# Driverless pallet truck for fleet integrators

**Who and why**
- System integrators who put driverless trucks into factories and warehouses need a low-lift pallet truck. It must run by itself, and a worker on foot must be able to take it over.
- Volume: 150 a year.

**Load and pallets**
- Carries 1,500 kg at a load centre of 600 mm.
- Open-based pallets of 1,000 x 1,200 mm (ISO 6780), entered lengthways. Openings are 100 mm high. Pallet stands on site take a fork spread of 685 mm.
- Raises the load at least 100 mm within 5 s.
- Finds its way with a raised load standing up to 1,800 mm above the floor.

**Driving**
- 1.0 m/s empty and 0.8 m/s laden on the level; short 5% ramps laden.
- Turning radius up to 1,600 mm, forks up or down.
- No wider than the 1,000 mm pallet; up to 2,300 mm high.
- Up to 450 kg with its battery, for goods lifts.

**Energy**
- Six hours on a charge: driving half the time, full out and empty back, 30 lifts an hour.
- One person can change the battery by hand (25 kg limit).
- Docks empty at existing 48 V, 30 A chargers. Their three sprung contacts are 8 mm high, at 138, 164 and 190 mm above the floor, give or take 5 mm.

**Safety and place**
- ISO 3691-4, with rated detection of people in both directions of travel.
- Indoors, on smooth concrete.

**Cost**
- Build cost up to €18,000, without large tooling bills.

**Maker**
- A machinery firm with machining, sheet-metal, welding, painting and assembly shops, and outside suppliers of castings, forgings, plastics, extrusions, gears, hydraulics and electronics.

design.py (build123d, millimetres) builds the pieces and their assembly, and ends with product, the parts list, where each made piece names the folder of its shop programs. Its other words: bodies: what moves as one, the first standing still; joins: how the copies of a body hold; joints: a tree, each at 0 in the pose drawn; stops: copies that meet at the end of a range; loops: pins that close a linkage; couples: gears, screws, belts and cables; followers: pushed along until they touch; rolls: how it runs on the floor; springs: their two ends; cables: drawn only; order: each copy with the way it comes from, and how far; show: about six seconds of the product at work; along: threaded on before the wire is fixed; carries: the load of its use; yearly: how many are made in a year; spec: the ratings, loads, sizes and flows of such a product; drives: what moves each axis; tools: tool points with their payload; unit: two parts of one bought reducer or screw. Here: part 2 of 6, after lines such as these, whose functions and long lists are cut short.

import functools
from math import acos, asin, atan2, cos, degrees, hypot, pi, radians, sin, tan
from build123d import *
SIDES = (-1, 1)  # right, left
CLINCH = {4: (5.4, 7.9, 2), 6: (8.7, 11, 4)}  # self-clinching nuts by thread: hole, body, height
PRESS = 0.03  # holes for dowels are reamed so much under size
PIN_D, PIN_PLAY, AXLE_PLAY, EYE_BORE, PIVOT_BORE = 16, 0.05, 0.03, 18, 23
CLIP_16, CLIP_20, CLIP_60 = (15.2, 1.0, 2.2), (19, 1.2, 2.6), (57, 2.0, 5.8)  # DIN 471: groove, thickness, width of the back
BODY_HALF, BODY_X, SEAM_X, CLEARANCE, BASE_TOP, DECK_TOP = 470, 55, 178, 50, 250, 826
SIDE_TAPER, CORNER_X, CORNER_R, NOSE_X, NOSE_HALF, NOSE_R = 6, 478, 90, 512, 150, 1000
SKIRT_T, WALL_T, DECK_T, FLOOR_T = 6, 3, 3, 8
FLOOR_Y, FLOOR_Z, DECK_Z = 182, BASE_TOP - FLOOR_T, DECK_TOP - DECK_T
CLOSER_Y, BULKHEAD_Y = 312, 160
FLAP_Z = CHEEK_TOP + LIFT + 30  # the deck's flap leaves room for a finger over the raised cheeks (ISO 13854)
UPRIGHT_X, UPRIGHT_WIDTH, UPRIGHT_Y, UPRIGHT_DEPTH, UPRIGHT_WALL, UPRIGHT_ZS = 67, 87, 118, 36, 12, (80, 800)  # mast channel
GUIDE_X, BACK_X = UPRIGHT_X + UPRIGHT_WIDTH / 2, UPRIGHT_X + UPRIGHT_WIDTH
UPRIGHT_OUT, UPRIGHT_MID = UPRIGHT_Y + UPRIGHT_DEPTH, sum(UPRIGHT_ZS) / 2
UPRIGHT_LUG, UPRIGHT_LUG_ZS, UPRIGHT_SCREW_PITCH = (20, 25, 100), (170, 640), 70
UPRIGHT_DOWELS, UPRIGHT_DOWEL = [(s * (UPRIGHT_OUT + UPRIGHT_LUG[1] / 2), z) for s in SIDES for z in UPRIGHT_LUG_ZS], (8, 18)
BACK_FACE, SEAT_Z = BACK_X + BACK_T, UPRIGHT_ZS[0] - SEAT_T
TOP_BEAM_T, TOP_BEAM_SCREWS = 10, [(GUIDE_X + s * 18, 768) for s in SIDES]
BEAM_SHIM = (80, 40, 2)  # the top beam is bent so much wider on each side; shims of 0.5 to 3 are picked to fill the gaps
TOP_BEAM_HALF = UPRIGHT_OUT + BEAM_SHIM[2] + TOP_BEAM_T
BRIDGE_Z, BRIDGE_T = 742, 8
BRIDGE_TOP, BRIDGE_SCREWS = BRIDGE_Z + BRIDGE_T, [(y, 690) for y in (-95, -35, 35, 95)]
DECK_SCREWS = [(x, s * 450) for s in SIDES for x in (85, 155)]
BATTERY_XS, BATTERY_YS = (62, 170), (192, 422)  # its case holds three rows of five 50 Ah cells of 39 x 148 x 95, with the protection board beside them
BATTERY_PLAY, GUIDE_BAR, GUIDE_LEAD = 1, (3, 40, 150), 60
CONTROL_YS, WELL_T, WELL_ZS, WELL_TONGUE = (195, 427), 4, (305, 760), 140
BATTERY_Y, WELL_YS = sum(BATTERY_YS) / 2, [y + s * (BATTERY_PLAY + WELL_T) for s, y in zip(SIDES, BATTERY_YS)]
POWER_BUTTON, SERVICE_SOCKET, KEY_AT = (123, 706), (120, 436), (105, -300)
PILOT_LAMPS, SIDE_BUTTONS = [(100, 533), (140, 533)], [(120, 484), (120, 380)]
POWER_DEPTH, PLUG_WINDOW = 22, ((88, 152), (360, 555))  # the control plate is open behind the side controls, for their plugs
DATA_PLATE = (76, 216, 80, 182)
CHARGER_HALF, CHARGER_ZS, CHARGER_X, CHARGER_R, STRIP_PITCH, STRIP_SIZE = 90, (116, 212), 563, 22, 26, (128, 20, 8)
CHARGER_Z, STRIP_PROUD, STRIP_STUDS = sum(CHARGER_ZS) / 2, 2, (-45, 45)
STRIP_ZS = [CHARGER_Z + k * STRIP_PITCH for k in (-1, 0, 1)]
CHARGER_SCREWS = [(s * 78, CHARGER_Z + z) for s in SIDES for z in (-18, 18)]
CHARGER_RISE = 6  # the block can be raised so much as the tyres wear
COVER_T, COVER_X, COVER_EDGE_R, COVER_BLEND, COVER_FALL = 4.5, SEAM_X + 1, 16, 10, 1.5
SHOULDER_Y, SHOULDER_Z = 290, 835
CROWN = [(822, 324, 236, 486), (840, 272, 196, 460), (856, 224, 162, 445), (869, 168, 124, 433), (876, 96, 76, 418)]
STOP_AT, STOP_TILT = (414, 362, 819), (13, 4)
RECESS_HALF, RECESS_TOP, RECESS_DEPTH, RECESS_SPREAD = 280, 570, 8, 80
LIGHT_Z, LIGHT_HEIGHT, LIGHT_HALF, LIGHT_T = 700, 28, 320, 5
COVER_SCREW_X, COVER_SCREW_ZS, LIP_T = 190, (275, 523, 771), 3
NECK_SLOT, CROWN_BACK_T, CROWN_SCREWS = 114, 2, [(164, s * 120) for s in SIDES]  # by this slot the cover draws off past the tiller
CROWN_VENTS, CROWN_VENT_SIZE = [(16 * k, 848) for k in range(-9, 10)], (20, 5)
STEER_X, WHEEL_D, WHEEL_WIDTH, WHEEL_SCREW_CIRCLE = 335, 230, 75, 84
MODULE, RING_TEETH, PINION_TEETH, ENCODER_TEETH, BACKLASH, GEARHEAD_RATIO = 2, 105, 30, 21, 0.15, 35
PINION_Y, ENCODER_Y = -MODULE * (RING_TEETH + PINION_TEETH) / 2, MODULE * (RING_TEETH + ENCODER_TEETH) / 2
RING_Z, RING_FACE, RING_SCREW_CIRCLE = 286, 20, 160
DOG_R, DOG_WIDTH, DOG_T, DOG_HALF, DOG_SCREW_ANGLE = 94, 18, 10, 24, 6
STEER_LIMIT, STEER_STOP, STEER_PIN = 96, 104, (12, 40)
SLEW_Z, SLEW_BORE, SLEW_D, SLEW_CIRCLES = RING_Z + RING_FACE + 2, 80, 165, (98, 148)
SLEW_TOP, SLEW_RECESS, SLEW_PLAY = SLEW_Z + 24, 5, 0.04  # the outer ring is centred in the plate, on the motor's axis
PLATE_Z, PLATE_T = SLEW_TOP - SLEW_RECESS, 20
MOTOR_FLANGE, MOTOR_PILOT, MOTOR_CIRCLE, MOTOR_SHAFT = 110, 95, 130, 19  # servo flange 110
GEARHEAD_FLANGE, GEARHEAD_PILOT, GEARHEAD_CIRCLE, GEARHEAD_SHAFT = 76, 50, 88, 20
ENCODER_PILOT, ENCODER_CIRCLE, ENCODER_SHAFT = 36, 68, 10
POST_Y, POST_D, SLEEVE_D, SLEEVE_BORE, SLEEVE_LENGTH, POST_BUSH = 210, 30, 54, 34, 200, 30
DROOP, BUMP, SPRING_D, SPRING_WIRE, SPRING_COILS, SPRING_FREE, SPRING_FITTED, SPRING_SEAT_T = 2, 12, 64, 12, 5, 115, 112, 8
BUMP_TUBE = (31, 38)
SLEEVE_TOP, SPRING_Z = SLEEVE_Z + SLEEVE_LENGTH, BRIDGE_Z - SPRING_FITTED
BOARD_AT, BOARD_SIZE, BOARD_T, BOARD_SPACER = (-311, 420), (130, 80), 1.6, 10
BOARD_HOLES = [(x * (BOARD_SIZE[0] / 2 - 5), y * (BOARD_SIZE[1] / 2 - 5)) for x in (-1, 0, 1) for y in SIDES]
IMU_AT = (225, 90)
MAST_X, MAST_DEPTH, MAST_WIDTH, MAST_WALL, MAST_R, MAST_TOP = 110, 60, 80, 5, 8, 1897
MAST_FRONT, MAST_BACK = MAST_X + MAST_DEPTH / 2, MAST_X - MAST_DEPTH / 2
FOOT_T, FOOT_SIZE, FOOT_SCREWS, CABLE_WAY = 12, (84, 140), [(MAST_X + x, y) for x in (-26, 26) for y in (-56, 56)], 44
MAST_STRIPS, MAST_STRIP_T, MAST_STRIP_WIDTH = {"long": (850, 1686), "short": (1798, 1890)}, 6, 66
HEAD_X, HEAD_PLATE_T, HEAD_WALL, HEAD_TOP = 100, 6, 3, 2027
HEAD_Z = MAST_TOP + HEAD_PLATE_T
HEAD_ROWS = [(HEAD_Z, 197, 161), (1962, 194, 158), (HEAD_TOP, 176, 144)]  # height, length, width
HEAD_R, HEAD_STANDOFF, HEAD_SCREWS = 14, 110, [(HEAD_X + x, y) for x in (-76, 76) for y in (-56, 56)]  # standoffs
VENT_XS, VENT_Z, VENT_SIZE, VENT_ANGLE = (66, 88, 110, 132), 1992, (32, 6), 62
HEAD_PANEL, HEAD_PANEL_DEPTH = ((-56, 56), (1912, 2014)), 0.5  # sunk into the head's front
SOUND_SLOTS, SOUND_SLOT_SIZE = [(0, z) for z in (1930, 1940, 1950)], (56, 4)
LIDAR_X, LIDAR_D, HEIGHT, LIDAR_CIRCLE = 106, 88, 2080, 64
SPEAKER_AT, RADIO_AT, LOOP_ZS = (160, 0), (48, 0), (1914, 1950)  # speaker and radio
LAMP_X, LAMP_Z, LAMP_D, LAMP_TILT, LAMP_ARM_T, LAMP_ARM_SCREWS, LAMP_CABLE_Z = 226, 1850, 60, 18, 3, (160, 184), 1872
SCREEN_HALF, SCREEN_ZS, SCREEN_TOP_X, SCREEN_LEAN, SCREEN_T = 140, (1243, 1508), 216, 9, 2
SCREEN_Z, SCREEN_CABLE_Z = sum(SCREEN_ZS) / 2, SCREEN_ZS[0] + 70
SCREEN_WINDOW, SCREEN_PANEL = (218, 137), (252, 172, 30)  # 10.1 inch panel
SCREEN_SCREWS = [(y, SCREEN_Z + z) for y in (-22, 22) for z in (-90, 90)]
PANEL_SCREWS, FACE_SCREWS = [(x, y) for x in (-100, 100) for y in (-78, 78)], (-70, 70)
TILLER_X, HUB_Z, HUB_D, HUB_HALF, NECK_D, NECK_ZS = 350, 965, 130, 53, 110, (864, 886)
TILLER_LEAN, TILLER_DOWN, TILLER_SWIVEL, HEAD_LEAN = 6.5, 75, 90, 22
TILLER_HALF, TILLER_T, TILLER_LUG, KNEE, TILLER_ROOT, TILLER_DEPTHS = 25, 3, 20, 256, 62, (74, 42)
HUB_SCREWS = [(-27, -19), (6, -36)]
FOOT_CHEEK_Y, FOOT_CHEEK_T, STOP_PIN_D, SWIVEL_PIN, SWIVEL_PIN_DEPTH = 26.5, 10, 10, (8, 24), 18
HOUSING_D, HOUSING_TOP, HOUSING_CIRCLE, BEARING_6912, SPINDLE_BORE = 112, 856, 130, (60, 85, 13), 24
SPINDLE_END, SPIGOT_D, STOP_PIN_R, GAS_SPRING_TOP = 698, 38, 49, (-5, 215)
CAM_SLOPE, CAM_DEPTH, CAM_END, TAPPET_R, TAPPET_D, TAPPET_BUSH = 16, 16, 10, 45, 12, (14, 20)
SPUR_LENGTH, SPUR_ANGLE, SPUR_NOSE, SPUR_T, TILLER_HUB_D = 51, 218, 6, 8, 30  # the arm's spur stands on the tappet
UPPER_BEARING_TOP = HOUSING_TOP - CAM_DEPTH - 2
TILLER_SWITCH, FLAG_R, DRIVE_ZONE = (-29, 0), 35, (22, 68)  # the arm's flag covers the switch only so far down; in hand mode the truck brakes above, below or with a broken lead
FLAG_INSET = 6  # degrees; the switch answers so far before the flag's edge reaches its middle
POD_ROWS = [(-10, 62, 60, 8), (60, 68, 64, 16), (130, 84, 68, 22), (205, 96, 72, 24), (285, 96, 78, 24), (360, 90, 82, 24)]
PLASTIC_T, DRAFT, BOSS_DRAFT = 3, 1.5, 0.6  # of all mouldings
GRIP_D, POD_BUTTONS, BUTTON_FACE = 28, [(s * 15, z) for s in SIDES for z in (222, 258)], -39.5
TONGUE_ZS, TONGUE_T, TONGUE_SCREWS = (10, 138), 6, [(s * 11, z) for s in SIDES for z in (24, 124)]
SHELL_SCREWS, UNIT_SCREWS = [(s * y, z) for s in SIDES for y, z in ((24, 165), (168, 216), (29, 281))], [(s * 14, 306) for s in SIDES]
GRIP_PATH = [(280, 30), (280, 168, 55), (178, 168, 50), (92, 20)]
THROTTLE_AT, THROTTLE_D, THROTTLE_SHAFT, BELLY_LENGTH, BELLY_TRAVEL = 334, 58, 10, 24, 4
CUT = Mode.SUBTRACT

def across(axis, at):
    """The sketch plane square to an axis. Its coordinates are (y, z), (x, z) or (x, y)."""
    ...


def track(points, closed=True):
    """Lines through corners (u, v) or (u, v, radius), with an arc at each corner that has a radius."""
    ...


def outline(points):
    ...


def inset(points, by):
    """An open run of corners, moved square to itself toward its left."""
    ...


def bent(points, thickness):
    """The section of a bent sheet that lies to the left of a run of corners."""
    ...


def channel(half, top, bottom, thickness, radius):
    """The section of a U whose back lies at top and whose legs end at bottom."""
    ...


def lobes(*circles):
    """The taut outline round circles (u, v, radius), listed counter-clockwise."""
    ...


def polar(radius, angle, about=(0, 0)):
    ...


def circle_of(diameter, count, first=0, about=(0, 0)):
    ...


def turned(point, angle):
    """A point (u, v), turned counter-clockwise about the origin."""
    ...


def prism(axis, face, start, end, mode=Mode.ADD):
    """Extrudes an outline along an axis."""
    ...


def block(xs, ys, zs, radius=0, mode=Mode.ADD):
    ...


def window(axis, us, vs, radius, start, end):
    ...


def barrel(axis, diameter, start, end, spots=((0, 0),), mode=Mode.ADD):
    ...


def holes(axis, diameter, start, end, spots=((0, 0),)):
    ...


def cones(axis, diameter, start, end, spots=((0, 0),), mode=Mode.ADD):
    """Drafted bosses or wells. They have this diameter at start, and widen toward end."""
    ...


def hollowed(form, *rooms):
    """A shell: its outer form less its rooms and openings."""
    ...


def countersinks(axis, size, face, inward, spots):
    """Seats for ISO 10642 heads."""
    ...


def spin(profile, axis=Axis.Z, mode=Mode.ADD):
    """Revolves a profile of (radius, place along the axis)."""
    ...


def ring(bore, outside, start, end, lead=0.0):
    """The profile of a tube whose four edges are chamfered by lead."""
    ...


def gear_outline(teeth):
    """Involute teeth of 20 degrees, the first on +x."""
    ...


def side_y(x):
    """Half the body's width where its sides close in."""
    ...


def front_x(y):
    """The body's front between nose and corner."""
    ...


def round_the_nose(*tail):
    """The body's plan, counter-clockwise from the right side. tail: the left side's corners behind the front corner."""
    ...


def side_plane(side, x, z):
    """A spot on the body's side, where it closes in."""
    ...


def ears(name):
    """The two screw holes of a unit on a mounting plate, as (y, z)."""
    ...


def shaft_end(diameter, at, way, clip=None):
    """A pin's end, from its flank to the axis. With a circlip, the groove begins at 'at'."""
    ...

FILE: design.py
def side_wall(side):
    """The compartment's side, with its rear turned in to the uprights and a flange for the deck."""
    r = 2 * WALL_T
    with BuildPart() as part:
        with BuildSketch(across("z", BASE_TOP)):
            add(bent([(SEAM_X, BODY_HALF), (BODY_X, BODY_HALF, r), (BODY_X, BULKHEAD_Y)], WALL_T))
        extrude(amount=DECK_Z - r - BASE_TOP)
        block((BODY_X, BODY_X + WALL_T), (BULKHEAD_Y, BODY_HALF - r - WALL_T), (DECK_Z - r, DECK_Z))
        prism("x", bent([(BODY_HALF, DECK_Z - r - 1), (BODY_HALF, DECK_Z, r), (BODY_HALF - 34, DECK_Z)], WALL_T), BODY_X + r + WALL_T, SEAM_X)
        holes("z", CLINCH[6][0], DECK_Z - WALL_T, DECK_Z, [p for p in DECK_SCREWS if p[1] > 0])
        controls = [(22.5, [POWER_BUTTON])] + [(22.5, [SERVICE_SOCKET]), (16.2, SIDE_BUTTONS), (8.2, PILOT_LAMPS)] * (side < 0)
        for diameter, spots in controls:
            holes("y", diameter, BODY_HALF - WALL_T, BODY_HALF, spots)
        if side < 0:
            mirror(about=Plane.XZ, mode=Mode.REPLACE)
    return part.part


def make_left_wall():
    return side_wall(1)


def make_right_wall():
    return side_wall(-1)


def make_cover_lip():
    """The left one, about its middle screw. The cover's side lies on its outer leg."""
    y, low, high = BODY_HALF - WALL_T, COVER_SCREW_ZS[0] - 18, COVER_SCREW_ZS[-1] + 18
    kink = SEAM_X + (WALL_T - COVER_T / cos(radians(SIDE_TAPER))) / tan(radians(SIDE_TAPER))
    with BuildPart() as part:
        with BuildSketch(across("z", low - COVER_SCREW_ZS[1])):
            add(bent([polar(40, -SIDE_TAPER, (kink, y)), (kink, y, 2 * LIP_T), (kink - 16, y)], LIP_T))
        extrude(amount=high - low)
        with Locations(*(cover_screw_plane(1, z - COVER_SCREW_ZS[1]) for z in COVER_SCREW_ZS)):
            Cylinder(CLINCH[6][0] / 2, 20, mode=CUT)
    return part.part


def well(side, names):
    """A U in front of the compartment's rear face. Its back carries the electrics."""
    (inner, outer), r = WELL_YS if side > 0 else CONTROL_YS, 2 * WELL_T
    with BuildPart() as part:
        with BuildSketch(across("z", WELL_ZS[0])):
            a, b = sorted((side * inner, side * outer))
            add(bent([(BODY_X + WALL_T, a), (SEAM_X, a, r), (SEAM_X, b, r), (BODY_X + WALL_T, b)], WELL_T))
        extrude(amount=WELL_ZS[1] - WELL_ZS[0])
        holes("x", 4, SEAM_X - WELL_T, SEAM_X, [spot for name in names for spot in ears(name)])
        if side < 0:
            holes("x", 3, SEAM_X - WELL_T, SEAM_X, [(BOARD_AT[0] + y, BOARD_AT[1] + z) for y, z in BOARD_HOLES])
            window("y", *PLUG_WINDOW, 10, -outer, WELL_T - outer)
        else:  # a tongue carries the deck's edge beside the battery
            start, end = (BATTERY_Y + s * WELL_TONGUE / 2 for s in SIDES)
            prism("x", outline([(start, WELL_ZS[1]), (end, WELL_ZS[1]), (end, DECK_Z, WELL_T), (start, DECK_Z, WELL_T)]), SEAM_X - WELL_T, SEAM_X)
    return part.part


def make_battery_well():
    return well(1, ("Main fuse", "Main contactor", "Key relay", "Converter 24 V", "Converter 12 V"))


def make_battery_guide():
    """One of two bars that lead the battery onto its socket. It is welded on at its -x face.."""
    half, length = GUIDE_BAR[0] / 2, GUIDE_BAR[2]
    lead = half * tan(radians(GUIDE_LEAD))
    with BuildPart() as part:
        with BuildSketch(Plane.XZ):
            add(outline([(-half, 0), (half, 0), (half, length - lead), (-half, length + lead)]))
        extrude(amount=GUIDE_BAR[1] / 2, both=True)
    return part.part


def make_control_plate():
    return well(-1, ("Computer", "PLC", "Network switch"))


def make_upright():
    """The right one, about its middle. Turned end for end it is the left one."""
    length = UPRIGHT_ZS[1] - UPRIGHT_ZS[0]
    with BuildPart() as part:
        with BuildSketch():
            Rectangle(UPRIGHT_WIDTH, UPRIGHT_DEPTH, align=(Align.CENTER, Align.MIN))
            with Locations((0, UPRIGHT_WALL)):
                Rectangle(UPRIGHT_WIDTH - 2 * UPRIGHT_WALL, UPRIGHT_DEPTH, align=(Align.CENTER, Align.MIN), mode=CUT)
        extrude(amount=length / 2, both=True)
        holes("y", 8, 0, UPRIGHT_WALL, [(x - GUIDE_X, s * (z - UPRIGHT_MID)) for x, z in TOP_BEAM_SCREWS for s in SIDES])
    return part.part


def make_upright_lug():
    """About its dowel, with the face that lies on the back plate at x = 0. It is welded to the channel's web, flush with the flange."""
    thickness, width, length = UPRIGHT_LUG
    with BuildPart() as part:
        block((-thickness, 0), (-width / 2, width / 2), (-length / 2, length / 2))
        holes("x", 8, -thickness, 0, [(0, s * UPRIGHT_SCREW_PITCH / 2) for s in SIDES])
        holes("x", UPRIGHT_DOWEL[0] + PRESS, -thickness, 0)
    return part.part


def make_beam_shim():
    with BuildPart() as part:
        with BuildSketch():
            RectangleRounded(*BEAM_SHIM[:2], 3)
            with Locations(*[(x - GUIDE_X, 0) for x, _ in TOP_BEAM_SCREWS]):
                Circle(5, mode=CUT)
        extrude(amount=BEAM_SHIM[2])
    return part.part


def make_top_beam():
    half = TOP_BEAM_HALF
    with BuildPart() as part:
        prism("x", channel(half, DECK_Z, TOP_BEAM_SCREWS[0][1] - 22, TOP_BEAM_T, 2 * TOP_BEAM_T + 2), UPRIGHT_X, BACK_X - 1)
        holes("y", 9, -half, half, TOP_BEAM_SCREWS)
        holes("z", 10, DECK_Z - TOP_BEAM_T, DECK_Z, FOOT_SCREWS)
        holes("z", CABLE_WAY, DECK_Z - TOP_BEAM_T, DECK_Z, [(MAST_X, 0)])
    return part.part


def make_deck():
    half, r, flap = BODY_HALF - 2 * WALL_T, 2 * DECK_T, UPRIGHT_OUT - 2
    with BuildPart() as part:
        block((BODY_X, SEAM_X), (-half, half), (DECK_Z, DECK_TOP), 3)
        block((BODY_X, BODY_X + r + DECK_T), (-flap - DECK_T, flap + DECK_T), (DECK_Z, DECK_TOP), mode=CUT)
        prism("y", bent([(BODY_X + r + DECK_T, DECK_TOP), (BODY_X, DECK_TOP, r), (BODY_X, FLAP_Z)], DECK_T), -flap, flap)
        window("z", *((low - BATTERY_PLAY, high + BATTERY_PLAY) for low, high in (BATTERY_XS, BATTERY_YS)), 7, DECK_Z, DECK_TOP)
        for diameter, spots in ((6.6, DECK_SCREWS), (11, FOOT_SCREWS), (CABLE_WAY + 6, [(MAST_X, 0)]), (22.5, [KEY_AT]), (CLINCH[6][0], CROWN_SCREWS)):
            holes("z", diameter, DECK_Z, DECK_TOP, spots)
    return part.part


HOUSING_SCREWS = circle_of(HOUSING_CIRCLE, 4, 45, (TILLER_X, 0))
ANGLE_SENSOR_SCREWS = [(TILLER_X, s * 50) for s in SIDES]
IMU_SCREWS = [(IMU_AT[0], IMU_AT[1] + s * 30) for s in SIDES]


def make_bridge():
    """Ties the posts to the back plate and carries the tiller."""
    r, half, end = 2 * BRIDGE_T + 2, 120, POST_Y + 35
    with BuildPart() as part:
        prism("y", bent([(BACK_FACE + r + 2, BRIDGE_TOP), (BACK_FACE, BRIDGE_TOP, r), (BACK_FACE, BRIDGE_SCREWS[0][1] - 18)], BRIDGE_T), -half, half)
        left = [(TILLER_X + 75, 70, 20), (STEER_X + 35, end, 25), (STEER_X - 35, end, 25), (BACK_FACE + 50, half, 30), (BACK_FACE + r + 2, half)]
        prism("z", outline([(p[0], -p[1], *p[2:]) for p in left[::-1]] + left), BRIDGE_Z, BRIDGE_TOP)
        holes("x", 9, BACK_FACE, BACK_FACE + BRIDGE_T, BRIDGE_SCREWS)
        for diameter, spots in ((13.5, [(STEER_X, s * POST_Y) for s in SIDES]), (78, [(TILLER_X, 0)]), (8, HOUSING_SCREWS), (4, ANGLE_SENSOR_SCREWS + IMU_SCREWS)):
            holes("z", diameter, BRIDGE_Z, BRIDGE_TOP, spots)
    return part.part


def make_charging_block():
    """On the nose, with its back at x = 0 and its middle at z = 0."""
    depth, half, (length, width, thickness) = CHARGER_X - NOSE_X, (CHARGER_ZS[1] - CHARGER_ZS[0]) / 2, STRIP_SIZE
    with BuildPart() as part:
        with BuildSketch(Plane.YZ):
            RectangleRounded(2 * CHARGER_HALF, 2 * half, CHARGER_R)
        extrude(amount=depth)
        chamfer(part.faces().sort_by(Axis.X)[-1].edges(), 2)
        studs = [(y, z - CHARGER_Z) for y in STRIP_STUDS for z in STRIP_ZS]
        for z in STRIP_ZS:
            window("x", (-length / 2 - 0.2, length / 2 + 0.2), (z - CHARGER_Z - width / 2 - 0.2, z - CHARGER_Z + width / 2 + 0.2), 5.2, depth + STRIP_PROUD - thickness, depth)
        holes("x", CONTACT_SLEEVE_D + 0.2, 0, depth, studs)
        window("x", (-LUG_POCKET[0] / 2, LUG_POCKET[0] / 2), (-LUG_POCKET[1] / 2 - CHARGER_RISE, LUG_POCKET[1] / 2), LUG_POCKET[2], 0, STUD_SEAT)  # clears the skirt's grommets when raised
        for y, z in CHARGER_SCREWS:  # upright slots
            for radius, start in ((3.3, 0), (6.5, BLOCK_SEAT)):
                prism("x", lobes((y, z - CHARGER_Z - CHARGER_RISE, radius), (y, z - CHARGER_Z, radius)), start, depth, CUT)
    return part.part


STUD_SEAT, BLOCK_SEAT = 37, 22  # depths for lugs and washers
LUG_POCKET, CABLE_LUG_T = (112, 70, 9), 1  # the cable lugs lie flat in the block's back
CONTACT_SLEEVE_D = 8  # each cable lug is clamped to its strip through brass, not through the plastic


def make_charging_strip():
    with BuildPart() as part:
        with BuildSketch():
            RectangleRounded(*STRIP_SIZE[:2], 5)
            with Locations(*[(y, 0) for y in STRIP_STUDS]):
                Circle(2.5, mode=CUT)
        extrude(amount=STRIP_SIZE[2])
    return part.part


def make_data_plate():
    x0, x1, z0, z1 = DATA_PLATE
    with BuildPart() as part:
        run = [(x0, -BODY_HALF), (SEAM_X, -BODY_HALF, 100), (x1, -side_y(x1))]
        prism("z", bent(inset(run, -0.5), 0.5), z0, z1)
    return part.part


# ---------------------------------------------------------------- drive and steering unit, about the steering axis

MOTOR_SCREWS = circle_of(MOTOR_CIRCLE, 4, 45)
GEARHEAD_SCREWS = circle_of(GEARHEAD_CIRCLE, 4, 45)
ENCODER_SCREWS = circle_of(ENCODER_CIRCLE, 2)
RING_SCREWS = circle_of(RING_SCREW_CIRCLE, 6)
SLEW_SCREWS = [circle_of(d, 6) for d in SLEW_CIRCLES]
DOG_SCREWS = [polar(DOG_R, 90 + s * DOG_SCREW_ANGLE) for s in SIDES]
STEER_SENSORS = [polar(DOG_R, 90 + s * (DOG_HALF + STEER_LIMIT)) for s in SIDES]
STEER_PINS = [polar(DOG_R, 90 + s * (DOG_HALF + STEER_STOP + degrees(asin(STEER_PIN[0] / 2 / DOG_R)))) for s in SIDES]
WHEEL_SCREWS = circle_of(WHEEL_SCREW_CIRCLE, 5, 90)


def make_drive_plate():
    with BuildPart() as part:
        with BuildSketch():
            add(lobes((0, -POST_Y, 45), (30, 0, 80), (0, POST_Y, 45), (-30, 0, 80)))
        extrude(amount=PLATE_T)
        for diameter, spots in ((MOTOR_PILOT, [(0, 0)]), (GEARHEAD_PILOT, [(0, PINION_Y)]), (ENCODER_PILOT, [(0, ENCODER_Y)]),
                                (SLEEVE_D + 0.3, [(0, s * POST_Y) for s in SIDES]), (8, MOTOR_SCREWS), (6.6, SLEW_SCREWS[1]), (12, STEER_SENSORS), (STEER_PIN[0] - PRESS, STEER_PINS),
                                (6, [(x, y + PINION_Y) for x, y in GEARHEAD_SCREWS]), (4, [(x, y + ENCODER_Y) for x, y in ENCODER_SCREWS])):
            holes("z", diameter, 0, PLATE_T, spots)
        seat = (SLEW_D + SLEW_PLAY) / 2
        spin([(0, 0), (seat + 0.5, 0), (seat, 0.5), (seat, SLEW_RECESS), (0, SLEW_RECESS)], mode=CUT)
    return part.part


def make_sleeve():
    with BuildPart() as part:
        spin(ring(SLEEVE_BORE - 1, SLEEVE_D, 0, SLEEVE_LENGTH))
        chamfer(part.edges().filter_by(GeomType.CIRCLE).group_by(SortBy.RADIUS)[-1], 0.5)
        for start in (0, SLEEVE_LENGTH - POST_BUSH):
            holes("z", SLEEVE_BORE, start, start + POST_BUSH)
    return part.part


POST_TAP = 28


def make_guide_post():
    length = BRIDGE_Z - BASE_TOP
    with BuildPart() as part:
        spin(ring(0, POST_D, 0, length, 1))
        for start in (0, length - POST_TAP):
            holes("z", 12, start, start + POST_TAP)
    return part.part


def make_bump_tube():
    with BuildPart() as part:
        spin(ring(*BUMP_TUBE, 0, BRIDGE_Z - BUMP - SLEEVE_TOP))
    return part.part


def make_spring_seat():
    """A collar on the bump tube, which runs on through the spring as its guide."""
    with BuildPart() as part:
        spin(ring(BUMP_TUBE[1] + 0.3, SPRING_D + 2, -SPRING_SEAT_T, 0))
    return part.part


def make_suspension_spring():
    with BuildPart() as part:
        spin(ring(SPRING_D - 2 * SPRING_WIRE, SPRING_D, 0, SPRING_FITTED))
    return part.part


def make_ring_gear():
    seat = SLEW_Z - RING_Z
    with BuildPart() as part:
        with BuildSketch():
            add(gear_outline(RING_TEETH))
        extrude(amount=RING_FACE)
        barrel("z", 114, RING_FACE, seat)
        spin([(0, seat), (SLEW_BORE / 2 - 0.02, seat), (SLEW_BORE / 2 - 0.02, seat + 3.5), (SLEW_BORE / 2 - 0.52, seat + 4), (0, seat + 4)])
        spin([(0, 0), (35.5, 0), (35, 0.5), (35, seat + 4), (0, seat + 4)], mode=CUT)
        holes("z", 9, 0, RING_FACE, RING_SCREWS)
        countersinks("z", 8, RING_FACE, -1, RING_SCREWS)
        holes("z", 6, 0, seat, SLEW_SCREWS[0])
        holes("z", 8, 0, RING_FACE, DOG_SCREWS)
    return part.part


def make_steering_dog():
    with BuildPart() as part:
        with BuildSketch():
            Circle(DOG_R + DOG_WIDTH / 2)
            Circle(DOG_R - DOG_WIDTH / 2, mode=CUT)
            add(outline([(0, 0), *(polar(2 * DOG_R, 90 + s * DOG_HALF) for s in SIDES)]), mode=Mode.INTERSECT)
        extrude(amount=DOG_T)
        holes("z", 8.4, 0, DOG_T, DOG_SCREWS)
    return part.part


PINION_HUB, KEY_WIDTH, KEY_TOP = (38, 18), 6, 12.8  # DIN 6885 key 6 x 6


def make_steering_pinion():
    top = RING_FACE + PINION_HUB[1]
    with BuildPart() as part:
        with BuildSketch():
            add(gear_outline(PINION_TEETH))
        extrude(amount=RING_FACE)
        barrel("z", PINION_HUB[0], RING_FACE, top)
        spin([(0, 0), (GEARHEAD_SHAFT / 2, 0), (GEARHEAD_SHAFT / 2, top - 0.5), (GEARHEAD_SHAFT / 2 + 0.5, top), (0, top)], mode=CUT)
        block((0, KEY_TOP), (-KEY_WIDTH / 2, KEY_WIDTH / 2), (0, top), mode=CUT)
        holes("x", 6, -PINION_HUB[0] / 2, 0, [(0, top - 8)])
    return part.part


ENCODER_FACE, ENCODER_HUB = 12, (26, 14)


def make_encoder_gear():
    top = ENCODER_FACE + ENCODER_HUB[1]
    with BuildPart() as part:
        with BuildSketch():
            add(gear_outline(ENCODER_TEETH))
        extrude(amount=ENCODER_FACE)
        barrel("z", ENCODER_HUB[0], ENCODER_FACE, top)
        holes("z", ENCODER_SHAFT, 0, top)
        holes("x", 4, -ENCODER_HUB[0] / 2, 0, [(0, top - 6)])
    return part.part


# ---------------------------------------------------------------- blue cover

def stop_plane(side):
    """The face of the step that carries a stop button."""
    x, y, z = STOP_AT
    return Plane((x, side * y, z), z_dir=(tan(radians(STOP_TILT[1])), side * tan(radians(STOP_TILT[0])), 1))


def cover_screw_plane(side, z):
    """Where a screw bears on the cover's side."""
    return side_plane(side, COVER_SCREW_X, z)


@functools.cache
def cover_body(wall=0.0):
    """The cover's outer form, or the room inside its wall. It runs on past the rear and the lower edge."""
    rear, low, fall = SEAM_X - 40, BASE_TOP - 40, tan(radians(COVER_FALL))
    plan = round_the_nose((rear, side_y(rear)))
    with BuildPart() as recess:
        back, front = front_x(RECESS_HALF) - 2 * RECESS_DEPTH, NOSE_X + 5
        less = wall * hypot(RECESS_SPREAD, front - back) / (front - back)
        for x, grow in ((back, less), (front, RECESS_SPREAD + less)):
            with BuildSketch(across("x", x)):
                half, top = RECESS_HALF - RECESS_SPREAD / 2 + grow, RECESS_TOP - RECESS_SPREAD / 2 + grow
                add(outline([(-half, low - 10), (half, low - 10), (half, top, 40 + grow), (-half, top, 40 + grow)]))
        loft(ruled=True)
        prism("z", outline(inset(plan, wall + RECESS_DEPTH)), low - 20, DECK_TOP, CUT)
    with BuildPart() as crown:
        for z, back, front, nose in CROWN:
            with BuildSketch(Plane((SEAM_X, 0, z - wall), x_dir=(1, 0, -fall), z_dir=(fall, 0, 1))):
                length, shrink, corner = nose - SEAM_X - 0.4 * wall, 0.2 * wall, 0.7 * front - 0.3 * wall
                back += (back - front) * 60 / length
                add(outline([(-60, shrink - back), (length, shrink - front, corner), (length, front - shrink, corner), (-60, back - shrink)]))
        loft()
    with BuildPart() as body:
        prism("z", outline(inset(plan, wall)), low, HUB_Z)
        edge, middle = DECK_TOP - wall + 60 * fall, SHOULDER_Z - wall + 60 * fall
        roof = [(-BODY_HALF - 20, 0), (BODY_HALF + 20, 0), (BODY_HALF + 20, edge), (SHOULDER_Y, middle, 600), (-SHOULDER_Y, middle, 600), (-BODY_HALF - 20, edge)]
        extrude(across("x", SEAM_X - 60) * outline(roof), amount=450, dir=(1, 0, -fall), mode=Mode.INTERSECT)
        rim = track(inset(plan, wall), False)
        from_rim = lambda edge: rim.distance_to(Vector((edge @ 0.5).X, (edge @ 0.5).Y))
        upper = [e for e in body.edges() if e.bounding_box().min.Z > DECK_TOP - 30]
        fillet([e for e in upper if from_rim(e) < 0.01], COVER_EDGE_R - wall)
        for side in SIDES:
            step = stop_plane(side)
            for height, grow in ((-wall, wall / 2), (50, 50 + 1.5 * wall)):
                with BuildSketch(Plane(step.offset(height).origin, x_dir=step.z_dir.cross(Vector(0, -1, 0)), z_dir=step.z_dir)), Locations((100, side * 60)):
                    RectangleRounded(2 * (152 + grow), 2 * (150 + grow), 45 + grow)
            loft(ruled=True, mode=CUT)
            fillet([e for e in body.edges(Select.NEW) if from_rim(e) < COVER_EDGE_R / 2], COVER_BLEND - wall)
        add(crown.part)
        add(recess.part, mode=CUT)
    return body.part


def make_cover():
    with BuildPart() as part:
        add(cover_body())
        add(cover_body(COVER_T), mode=CUT)
        block((COVER_X, NOSE_X + 10), (-BODY_HALF - 10, BODY_HALF + 10), (BASE_TOP + 1, HUB_Z), mode=Mode.INTERSECT)
        window("z", (0, TILLER_X + NECK_SLOT / 2), (-NECK_SLOT / 2, NECK_SLOT / 2), NECK_SLOT / 2, DECK_TOP, HUB_Z)
        holes("x", 8, NOSE_X - 10, NOSE_X + 1, [(0, LIGHT_Z)])
        with Locations(*(stop_plane(s) for s in SIDES)):
            Cylinder(22.5 / 2, 16, mode=CUT)
        with Locations(*(cover_screw_plane(s, z) for s in SIDES for z in COVER_SCREW_ZS)):
            Cylinder(4, 12, mode=CUT)
    return part.part

def make_crown_back():
    """Stays on the deck. It closes the crown behind, and its tongue lies under the cover's slot.."""
    t, top, foot, tongue, reach = CROWN_BACK_T, CROWN[-1][0], CROWN_SCREWS[1][1] + 30, NECK_SLOT / 2 + 12, TILLER_X - 15
    under = top - COVER_T - 1 - t
    low, high = DECK_TOP + 2 * t + 1, under - t - 1
    left = [(foot + 3, low), (foot + 3, DECK_TOP), (SHOULDER_Y, DECK_TOP), (SHOULDER_Y, SHOULDER_Z), *((half, z, 300) for z, half, _, _ in CROWN[2:]), (tongue + 3, top), (tongue + 3, high)]
    with BuildPart() as part:
        prism("x", outline(left + [(-p[0], *p[1:]) for p in left[::-1]]), SEAM_X - t, SEAM_X)
        prism("y", bent([(CROWN_SCREWS[0][0] - 9, DECK_TOP), (SEAM_X, DECK_TOP, 2 * t), (SEAM_X, low)], t), -foot, foot)
        prism("y", bent([(SEAM_X, high), (SEAM_X, under, t), (reach, under - (reach - SEAM_X) * tan(radians(COVER_FALL)))], t), -tongue, tongue)
        with Locations(Pos(TILLER_X, 0, under - (TILLER_X - SEAM_X) * tan(radians(COVER_FALL))) * Rot(0, COVER_FALL, 0)):
            Cylinder(NECK_SLOT / 2, 10 * t, mode=CUT)
        holes("z", 6.6, DECK_TOP, DECK_TOP + t, CROWN_SCREWS)
        with BuildSketch(across("x", SEAM_X)), Locations(*CROWN_VENTS):
            SlotOverall(*CROWN_VENT_SIZE, rotation=90)
        extrude(amount=-t, mode=CUT)
    return part.part


# ---------------------------------------------------------------- mast, head and screen

def strip_screws(name):
    low, high = MAST_STRIPS[name]
    return [(0, z) for z in ((low + 15, high - 15) if name == "short" else (low + 30, (low + high) / 2, high - 30))]


STRIP_SCREWS = strip_screws("long") + strip_screws("short")
MAST_Z = DECK_TOP + FOOT_T


def make_mast():
    with BuildPart() as part:
        with BuildSketch(across("z", MAST_Z)):
            RectangleRounded(MAST_DEPTH, MAST_WIDTH, MAST_R)
            RectangleRounded(MAST_DEPTH - 2 * MAST_WALL, MAST_WIDTH - 2 * MAST_WALL, MAST_R - MAST_WALL, mode=CUT)
        extrude(amount=MAST_TOP - MAST_Z)
        for diameter, spots in ((5, SCREEN_SCREWS), (24, [(0, SCREEN_CABLE_Z)]), (13, [(0, LAMP_CABLE_Z)])):
            holes("x", diameter, 0, MAST_DEPTH / 2, spots)
        holes("x", 5, -MAST_DEPTH / 2, 0, STRIP_SCREWS)
        holes("x", 24, -MAST_DEPTH / 2, 0, [(0, SCREEN_CABLE_Z), (0, sum(MAST_STRIPS["short"]) / 2)])  # to draw the cables in
    return part.part


def make_mast_foot():
    with BuildPart() as part:
        with BuildSketch():
            RectangleRounded(*FOOT_SIZE, 8)
            Circle(CABLE_WAY / 2, mode=CUT)
            with Locations(*[(x - MAST_X, y) for x, y in FOOT_SCREWS]):
                Circle(5.5, mode=CUT)
        extrude(amount=FOOT_T)
    return part.part


def mast_strip(name):
    low, high = MAST_STRIPS[name]
    with BuildPart() as part:
        with BuildSketch(Plane.YZ), Locations((0, (low + high) / 2)):
            RectangleRounded(MAST_STRIP_WIDTH, high - low, 5)
        extrude(amount=MAST_STRIP_T)
        holes("x", 5.5, 0, MAST_STRIP_T, strip_screws(name))
        countersinks("x", 5, 0, 1, strip_screws(name))
    return part.part


def make_long_strip():
    return mast_strip("long")


def make_short_strip():
    return mast_strip("short")


HEAD_UNIT_SCREWS = [(x, y + s * 48) for x, y in (SPEAKER_AT, RADIO_AT) for s in SIDES]
LIDAR_SCREWS = circle_of(LIDAR_CIRCLE, 3, 0, (LIDAR_X, 0))


def make_head_plate():
    with BuildPart() as part:
        with BuildSketch(), Locations((HEAD_X, 0)):
            RectangleRounded(*HEAD_ROWS[0][1:], HEAD_R)
        extrude(amount=HEAD_PLATE_T)
        for diameter, spots in ((CABLE_WAY, [(MAST_X, 0)]), (5.5, HEAD_SCREWS), (4, HEAD_UNIT_SCREWS), (5, [(x, 0) for x in LAMP_ARM_SCREWS])):
            holes("z", diameter, 0, HEAD_PLATE_T, spots)
    return part.part


def head_body(wall=0.0):
    with BuildPart() as body:
        for z, length, width in HEAD_ROWS:
            with BuildSketch(across("z", z - wall * (z == HEAD_TOP))), Locations((HEAD_X, 0)):
                RectangleRounded(length - 2 * wall, width - 2 * wall, HEAD_R - wall)
        loft(ruled=True)
        fillet(body.faces().sort_by(Axis.Z)[-1].edges(), 9 - wall)
    return body.part


def head_room():
    roof, foot = HEAD_TOP - HEAD_WALL, HEAD_Z + HEAD_STANDOFF
    with BuildPart() as room:
        add(head_body(HEAD_WALL))
        cones("z", 11, foot, HEAD_TOP, HEAD_SCREWS, CUT)
        barrel("z", 6, foot, roof, HEAD_SCREWS)
        barrel("z", 4.5, roof, HEAD_TOP, LIDAR_SCREWS)
        barrel("z", 30, roof, HEAD_TOP, [(LIDAR_X, 0)])
    return room.part


def head_vents(side):
    with BuildPart() as vents:
        with BuildSketch(across("y", side * (HEAD_ROWS[-1][2] / 2 - 2 * HEAD_WALL))), Locations(*[(x, VENT_Z) for x in VENT_XS]):
            SlotOverall(*VENT_SIZE, rotation=VENT_ANGLE)
        extrude(amount=-side * 60, taper=-DRAFT)
    return vents.part


def head_front():
    """What is sunk into the front: the panel, and the speaker's slots in it."""
    (y0, y1), (z0, z1) = HEAD_PANEL
    start = across("x", HEAD_X + HEAD_ROWS[-1][1] / 2 - HEAD_WALL)
    with BuildPart() as front:
        with BuildSketch(start):
            add(outline([(y0, z0, 8), (y1, z0, 8), (y1, z1, 8), (y0, z1, 8)]))
        extrude(amount=60, taper=-DRAFT)
        add(head_body(HEAD_PANEL_DEPTH), mode=CUT)
        with BuildSketch(start), Locations(*SOUND_SLOTS):
            SlotOverall(*SOUND_SLOT_SIZE)
        extrude(amount=30, taper=-DRAFT)
    return front.part


def make_sensor_head():
    with BuildPart() as part:
        add(hollowed(head_body(), head_room(), head_front(), *map(head_vents, SIDES)))
        holes("x", 7, 0, 10, [(0, z) for z in LOOP_ZS])
    return part.part


def make_lamp_arm():
    with BuildPart() as part:
        with BuildSketch():
            add(lobes((LAMP_ARM_SCREWS[0], 0, 13), (LAMP_X + 8, 0, 13)))
        extrude(amount=LAMP_ARM_T)
        holes("z", 5.5, 0, LAMP_ARM_T, [(x, 0) for x in LAMP_ARM_SCREWS])
        holes("z", 6.6, 0, LAMP_ARM_T, [(LAMP_X, 0)])
    return part.part


def screen_x(z):
    """The screen's face."""
    return SCREEN_TOP_X + (SCREEN_ZS[1] - z) * tan(radians(SCREEN_LEAN))


SCREEN_FACE = Plane((screen_x(SCREEN_Z), 0, SCREEN_Z), x_dir=(0, 1, 0), z_dir=(cos(radians(SCREEN_LEAN)), 0, sin(radians(SCREEN_LEAN))))
FACE_FLANGE, FACE_SCREW_DEPTH = 24, 15
FACE_PLAY, CORNER_GAP = 0.5, 0.8  # the face goes in with play; the case's corners are open, so that its sides spring in under the screws


def make_screen_case():
    (low, high), t, r = SCREEN_ZS, SCREEN_T, 2 * SCREEN_T
    root, inner = MAST_FRONT + r + t, SCREEN_HALF - r - 1
    with BuildPart() as part:
        prism("z", bent([(root, SCREEN_HALF), (MAST_FRONT, SCREEN_HALF, r), (MAST_FRONT, -SCREEN_HALF, r), (root, -SCREEN_HALF)], t), low + r + 1, high - r - 1)
        prism("y", bent([(screen_x(high), high), (MAST_FRONT, high, r), (MAST_FRONT, low, r), (screen_x(low + t), low)], t), -inner, inner)
        for side in SIDES:
            prism("y", outline([(root, low), (screen_x(low), low), (screen_x(high), high), (root, high)]), side * (SCREEN_HALF - t), side * SCREEN_HALF)
        for z, up in ((low, 1), (high, -1)):
            block((root, screen_x(z + t * (up > 0))), (t + CORNER_GAP - SCREEN_HALF, SCREEN_HALF - t - CORNER_GAP), (z, z + up * t))
        holes("x", 5.5, MAST_FRONT, MAST_FRONT + t, SCREEN_SCREWS)
        holes("x", 28, MAST_FRONT, MAST_FRONT + t, [(0, SCREEN_CABLE_Z)])
        spots = [SCREEN_FACE.from_local_coords((0, v, -FACE_SCREW_DEPTH)) for v in FACE_SCREWS]
        holes("y", 4.5, -SCREEN_HALF, SCREEN_HALF, [(p.X, p.Z) for p in spots])
    return part.part


def make_screen_face():
    """With its outside at z = 0."""
    half, high = SCREEN_HALF - SCREEN_T - FACE_PLAY, (SCREEN_ZS[1] - SCREEN_ZS[0]) / 2 - SCREEN_T
    with BuildPart() as part:
        prism("y", channel(half, 0, -FACE_FLANGE, SCREEN_T, 2 * SCREEN_T), -high, high)
        window("z", (-SCREEN_WINDOW[0] / 2, SCREEN_WINDOW[0] / 2), (-SCREEN_WINDOW[1] / 2, SCREEN_WINDOW[1] / 2), 3, -SCREEN_T, 0)
        holes("z", 4.5, -SCREEN_T, 0, PANEL_SCREWS)
        holes("x", CLINCH[4][0], -half, half, [(v, -FACE_SCREW_DEPTH) for v in FACE_SCREWS])
        for side in SIDES:
            for end in SIDES:
                block((side * (half - SCREEN_T), side * half), (end * (high - 6), end * high), (-FACE_FLANGE, -3 * SCREEN_T), mode=CUT)
    return part.part


# ---------------------------------------------------------------- tiller, about its hinge

def on_arm(ahead, along, down=0.0):
    """A point of the tiller's arm as (x, z) from the hinge, when it is pulled down so far."""
    return turned((ahead, along), -TILLER_LEAN - down)


STOP_REACH = TILLER_LUG + STOP_PIN_D / 2
UP_STOP, DOWN_STOP = on_arm(-STOP_REACH, 34), on_arm(STOP_REACH, 28, TILLER_DOWN)
SPUR_TIP, CAM_Z = polar(SPUR_LENGTH, SPUR_ANGLE), HOUSING_TOP - CAM_DEPTH
CHEEK_HOLE = (-10, NECK_ZS[1] + 18 - HUB_Z)  # for the switch's lead
HOUSING_FLANGE = (152, 10)
SWIVEL_STOPS = [polar(STOP_PIN_R, s * (TILLER_SWIVEL + 2 * degrees(asin(SWIVEL_PIN[0] / 2 / STOP_PIN_R)))) for s in SIDES]


def make_tiller_housing():
    seat, width = BEARING_6912[1] / 2 - 0.01, BEARING_6912[2]  # N7
    top, upper, (flange, flange_t), r = HOUSING_TOP - BRIDGE_TOP, UPPER_BEARING_TOP - BRIDGE_TOP, HOUSING_FLANGE, HOUSING_D / 2
    valley = (0, top - CAM_DEPTH)
    with BuildPart() as part:
        spin([(seat + 0.5, 0), (flange / 2, 0), (flange / 2, flange_t), (r, flange_t), (r, top - 1), (r - 1, top), (seat + 0.5, top), (seat + 0.5, upper + 1), (seat, upper),
              (seat, upper - width), (39, upper - width), (39, width), (seat, width), (seat, 0.5)])
        prism("x", outline([valley, polar(2 * r, CAM_SLOPE, valley), polar(2 * r, 180 - CAM_SLOPE, valley)]), -r - 1, CAM_END, CUT)
        holes("z", 9, 0, flange_t, [(x - TILLER_X, y) for x, y in HOUSING_SCREWS])
        holes("z", SWIVEL_PIN[0] - PRESS, top - SWIVEL_PIN_DEPTH, top, [(STOP_PIN_R, 0)])
    return part.part


def make_tappet():
    """Its cone lies on the V along a line, and runs greased."""
    r, top = (TAPPET_D - AXLE_PLAY) / 2, round(HUB_Z + SPUR_TIP[1] - SPUR_NOSE - CAM_Z, 1)
    with BuildPart() as part:
        spin([(0, 0.3), (1, 0.3), (r, 0.3 + (r - 1) * tan(radians(CAM_SLOPE))), (r, top - 0.5), (r - 0.5, top), (0, top)])
    return part.part


def make_tiller_spur():
    with BuildPart() as part:
        with BuildSketch(Plane.XZ):
            add(lobes((0, 0, TILLER_LUG + 1), (*SPUR_TIP, SPUR_NOSE)))
            Circle(TILLER_HUB_D / 2 + 0.15, mode=CUT)
        extrude(amount=SPUR_T / 2, both=True)
    return part.part


def make_tiller_spindle():
    r, (low, high), bore, clip = BEARING_6912[0] / 2 + 0.005, NECK_ZS, SPINDLE_BORE / 2, BRIDGE_TOP - 0.1
    with BuildPart() as part:
        spin([(bore + 1, SPINDLE_END), (SPIGOT_D / 2 - 1, SPINDLE_END), (SPIGOT_D / 2 - 0.02, SPINDLE_END + 1), (SPIGOT_D / 2 - 0.02, BRIDGE_Z + 2), (r - 1, BRIDGE_Z + 2), (r, BRIDGE_Z + 3),
              (r, clip - 2.15), (CLIP_60[0] / 2, clip - 2.15), (CLIP_60[0] / 2, clip), (r, clip), (r, UPPER_BEARING_TOP), (33, UPPER_BEARING_TOP), (33, low), (NECK_D / 2, low),
              (NECK_D / 2, high), (bore + 1, high), (bore, high - 1), (bore, SPINDLE_END + 1)])
        holes("z", SWIVEL_PIN[0] - PRESS, low, low + SWIVEL_PIN_DEPTH, SWIVEL_STOPS)
        holes("z", TAPPET_BUSH[0], low, high, [(-TAPPET_R, 0)])
    return part.part


def make_tiller_cheek():
    low = NECK_ZS[1] - HUB_Z
    with BuildPart() as part:
        with BuildSketch(Plane.XZ):
            add(outline([(-34, low), (34, low), (34, -48, 20), (43, -30, 20), (43, 5, 30), (8, 48, 25), (-38, 48, 16), (-38, -36, 20), (-34, -48, 20)]))
        extrude(amount=FOOT_CHEEK_T / 2, both=True)
        for diameter, spots in ((PIN_D, [(0, 0)]), (STOP_PIN_D - PRESS, [UP_STOP, DOWN_STOP]), (5, HUB_SCREWS), (8, [TILLER_SWITCH]), (14, [CHEEK_HOLE])):
            holes("y", diameter, -FOOT_CHEEK_T / 2, FOOT_CHEEK_T / 2, spots)
    return part.part


def on_head(ahead, along):
    """A point of the tiller's head in the arm's coordinates."""
    x, z = turned((ahead, along), TILLER_LEAN - HEAD_LEAN)
    return (x, z + KNEE)


ARM_TAPER = degrees(atan2((TILLER_DEPTHS[0] - TILLER_DEPTHS[1]) / 2, KNEE - TILLER_ROOT))
ARM_RUN = (KNEE - TILLER_ROOT) / cos(radians(ARM_TAPER))
ARM_BACK = Plane((-TILLER_DEPTHS[0] / 2, 0, TILLER_ROOT), x_dir=(cos(radians(ARM_TAPER)), 0, -sin(radians(ARM_TAPER))), z_dir=(sin(radians(ARM_TAPER)), 0, cos(radians(ARM_TAPER))))


def arm_half(side):
    """Upright along z. A shallow U that runs on as a lug, and into the head. Two of them make a tapered box."""
    r, lug = 2 * TILLER_T, TILLER_LUG
    back = [tuple(ARM_BACK.from_local_coords((r + 0.5, 0, z)))[::2] for z in (ARM_RUN, 0)]
    with BuildPart() as part:
        with BuildSketch(ARM_BACK):
            add(bent([(r + 4, TILLER_HALF), (0, TILLER_HALF, r), (0, 0)], TILLER_T))
        extrude(amount=ARM_RUN)
        mirror(about=Plane.YZ)
        flank = outline([(-lug, -lug, lug), (lug, -lug, lug), (lug, TILLER_ROOT - 14, 10), *((-x, z) for x, z in back[::-1]), (*on_head(14.5, TONGUE_ZS[1]), 8),
                         (*on_head(-14.5, TONGUE_ZS[1]), 8), *back, (-lug, TILLER_ROOT - 14, 10)])
        prism("y", flank, TILLER_HALF - TILLER_T, TILLER_HALF)
        if side > 0:
            with BuildSketch(across("y", TILLER_HALF)):  # the switch's flag
                add(outline([(0, 0), *(polar(2 * FLAG_R, 180 + TILLER_LEAN + down - end * FLAG_INSET) for end, down in zip(SIDES, DRIVE_ZONE))]))
                Circle(FLAG_R, mode=Mode.INTERSECT)
            extrude(amount=TILLER_T)
        for diameter, spots in ((EYE_BORE, [(0, 0)]), (8 - PRESS, [GAS_SPRING_TOP])):
            holes("y", diameter, 0, TILLER_HALF, spots)
        if side < 0:
            mirror(about=Plane.XZ, mode=Mode.REPLACE)
    return part.part


def make_left_arm_half():
    return arm_half(1)


def make_right_arm_half():
    return arm_half(-1)


def make_tiller_hub():
    """Between the arm's lugs; it takes the two bushes."""
    with BuildPart() as part:
        spin(ring(EYE_BORE, TILLER_HUB_D, TILLER_T - TILLER_HALF, TILLER_HALF - TILLER_T, 0.5))
    return part.part


def make_tiller_tongue():
    """Between the arm's sides. The head is screwed to it."""
    with BuildPart() as part:
        block((0, TONGUE_T), (TILLER_T - TILLER_HALF, TILLER_HALF - TILLER_T), TONGUE_ZS)
        holes("x", 5, 0, TONGUE_T, TONGUE_SCREWS)
    return part.part


HUB_SEAM, CHEEK_FACE = 0.1, FOOT_CHEEK_Y + FOOT_CHEEK_T


def make_hinge_pin():
    """Its thick end is pressed into the left cheek."""
    shank, seat = PIN_D - PIN_PLAY, PIN_D + PRESS
    with BuildPart() as part:
        spin([(shank / 2, FOOT_CHEEK_Y), (seat / 2, FOOT_CHEEK_Y), *shaft_end(seat, CHEEK_FACE, 1), *shaft_end(shank, -CHEEK_FACE, -1)[::-1]])
    return part.part


def hub_body(side, wall=0.0):
    """A hub cover's outer form, or the plain room inside it."""
    r, low, top, lean = HUB_D / 2 - wall, NECK_ZS[1] - HUB_Z - wall, HUB_HALF - wall, tan(radians(DRAFT))
    with BuildPart() as body:
        barrel("z", NECK_D - 2 * wall, low, -30)
        prism("x", outline([(0, low), (side * top, low + top * lean), (side * top, 0), (0, 0)]), -r, r, Mode.INTERSECT)
        spin([(0, 0), (r, 0), (r - top * lean, side * top, 12 - wall), (0, side * top)], Axis.Y)
        split(bisect_by=across("y", side * HUB_SEAM), keep=Keep.BOTTOM if side > 0 else Keep.TOP)
    return body.part


def hub_room(side):
    way = [(0, 0), on_arm(-37, 40), on_arm(-43, 80), on_arm(0, 110, TILLER_DOWN / 2), on_arm(43, 80, TILLER_DOWN), on_arm(37, 40, TILLER_DOWN)]
    with BuildPart() as room:
        add(hub_body(side, PLASTIC_T))
        with BuildSketch(across("y", side * HUB_SEAM)):
            add(outline(way))
        extrude(amount=-side * (TILLER_HALF + 2.8), taper=DRAFT)  # the arm swings here
        cones("y", 10.5, side * CHEEK_FACE, side * HUB_HALF, HUB_SCREWS, CUT)
        cones("y", 5.5, side * HUB_HALF, side * CHEEK_FACE, HUB_SCREWS)
        cones("y", 14, side * (CHEEK_FACE + 0.3), side * HUB_HALF, mode=CUT)  # keeps the hinge pin in
        cones("y", 9, side * (HUB_HALF - PLASTIC_T), side * CHEEK_FACE)
    return room.part


def make_left_hub_cover():
    return hollowed(hub_body(1), hub_room(1))


def make_right_hub_cover():
    return hollowed(hub_body(-1), hub_room(-1))


# The head lies along z from the knee. Its upper shell, with the buttons, lies on -x, its lower one on +x.
POD_END, UNIT_HALF, UNIT_FACE = POD_ROWS[-1][0], 30, 20
WELLS = ((TONGUE_SCREWS, TONGUE_T, 5.5), (UNIT_SCREWS, UNIT_FACE, 5.5), (SHELL_SCREWS, 0, 4.5))  # places, floor and hole


def pod_body(side, wall=0.0):
    """Half of the head with both loop grips: its outer form, or the plain room inside it."""
    lean = tan(radians(DRAFT))
    with BuildPart() as body:
        for along, width, thickness, radius in POD_ROWS:
            past, half, depth = wall * ((along == POD_END) - (along == POD_ROWS[0][0])), width / 2 - wall, thickness / 2 - wall
            with BuildSketch(across("z", along + past)):
                add(outline([(0, -half), (side * depth, depth * lean - half, radius - wall), (side * depth, half - depth * lean, radius - wall), (0, half)]))
        loft()
        for hand in SIDES:
            r = GRIP_D / 2 - wall
            with BuildSketch(across("y", hand * GRIP_PATH[0][1])), Locations((0, GRIP_PATH[0][0])):
                Circle(r)
                Rectangle(2 * r, 3 * r, align=(Align.MAX if side > 0 else Align.MIN, Align.CENTER), mode=CUT)
            sweep(path=Plane.YZ * track([(hand * p[1], p[0], *p[2:]) for p in GRIP_PATH], False))
    return body.part


def shell_form(side):
    start, lean = POD_ROWS[0][0], 60 * tan(radians(DRAFT))
    with BuildPart() as form:
        add(pod_body(side))
        for end, way in ((start, 1), (POD_END, -1)):
            prism("y", outline([(-side * 60, end - way * lean), (side * 60, end + way * lean), (side * 60, end - way * 10), (-side * 60, end - way * 10)]), -60, 60, CUT)
        if side < 0:
            cones("x", 23, BUTTON_FACE, BUTTON_FACE + 5, POD_BUTTONS)
        for spots, floor, hole in WELLS * (side > 0):
            cones("x", hole + 4, floor + PLASTIC_T, 50, spots, CUT)
    return form.part


def shell_room(side):
    with BuildPart() as bosses:
        cones("x", 7.5, 0, -43, SHELL_SCREWS)
        cones("x", 2.5, -43, 0, SHELL_SCREWS, CUT)
    with BuildPart() as room:
        add(pod_body(side, PLASTIC_T))
        with BuildSketch(across("y", -60)), Locations((0, THROTTLE_AT)):
            Circle(THROTTLE_SHAFT / 2 + 0.5)
            Rectangle(20, 20, align=(Align.MAX if side > 0 else Align.MIN, Align.CENTER), mode=CUT)
        extrude(amount=-120)
        for spots, floor, hole in WELLS * (side > 0):
            cones("x", hole + 8, floor, 50, spots, CUT)
            barrel("x", hole, floor, floor + PLASTIC_T, spots)
        if side < 0:
            cones("x", 18, BUTTON_FACE + PLASTIC_T, BUTTON_FACE + 10, POD_BUTTONS)
            barrel("x", 12.2, BUTTON_FACE, BUTTON_FACE + PLASTIC_T, POD_BUTTONS)
            add(bosses.part, mode=CUT)
    return room.part


def make_upper_head_shell():
    return hollowed(shell_form(-1), shell_room(-1))


def make_lower_head_shell():
    return hollowed(shell_form(1), shell_room(1))


WING_YS, SHAFT_FLAT = (49, 73), 4


def wing_body(wall=0.0):
    """The left wing about its shaft: its outer form, or the plain room inside it."""
    r, (inner, outer) = THROTTLE_D / 2, WING_YS
    with BuildPart() as body:
        for y, less in ((inner, wall), (outer - wall, wall + (outer - wall - inner) * tan(radians(DRAFT)))):
            with BuildSketch(across("y", y)):
                add(lobes((-r - 2, 10, 8 - less), (0, -2, r - 8 - less), (r + 2, 10, 8 - less), (0, 6, r - 6 - less)))
        loft(ruled=True)
        fillet(body.faces().sort_by(Axis.Y)[-1].edges(), 5 - wall)
    return body.part


def wing_form():
    with BuildPart() as form:
        add(wing_body())
        cones("y", 8, WING_YS[1] - 5, WING_YS[1] + 1, mode=CUT)
    return form.part


def wing_room():
    inner, outer = WING_YS
    with BuildPart() as room:
        add(wing_body(PLASTIC_T))
        cones("y", THROTTLE_SHAFT + 4.5, inner, outer, mode=CUT)
        with BuildSketch(across("y", outer - 8)):
            Circle(THROTTLE_SHAFT / 2 + 0.02)
            with Locations((0, SHAFT_FLAT + 0.02)):
                Rectangle(THROTTLE_SHAFT, THROTTLE_SHAFT, align=(Align.CENTER, Align.MIN), mode=CUT)
        extrude(amount=outer - 8 - inner, taper=-BOSS_DRAFT)
        barrel("y", 4.5, outer - 8, outer - 5)
    return room.part


def make_throttle_wing():
    return hollowed(wing_form(), wing_room())


BELLY_Z, BELLY_HEIGHT = POD_END + BELLY_TRAVEL, BELLY_LENGTH - BELLY_TRAVEL
BELLY_ROWS = [(0, 0), (8, 4), (15, 12), (BELLY_HEIGHT, 26)]  # the cap's crown: height, and how far it is drawn in all round
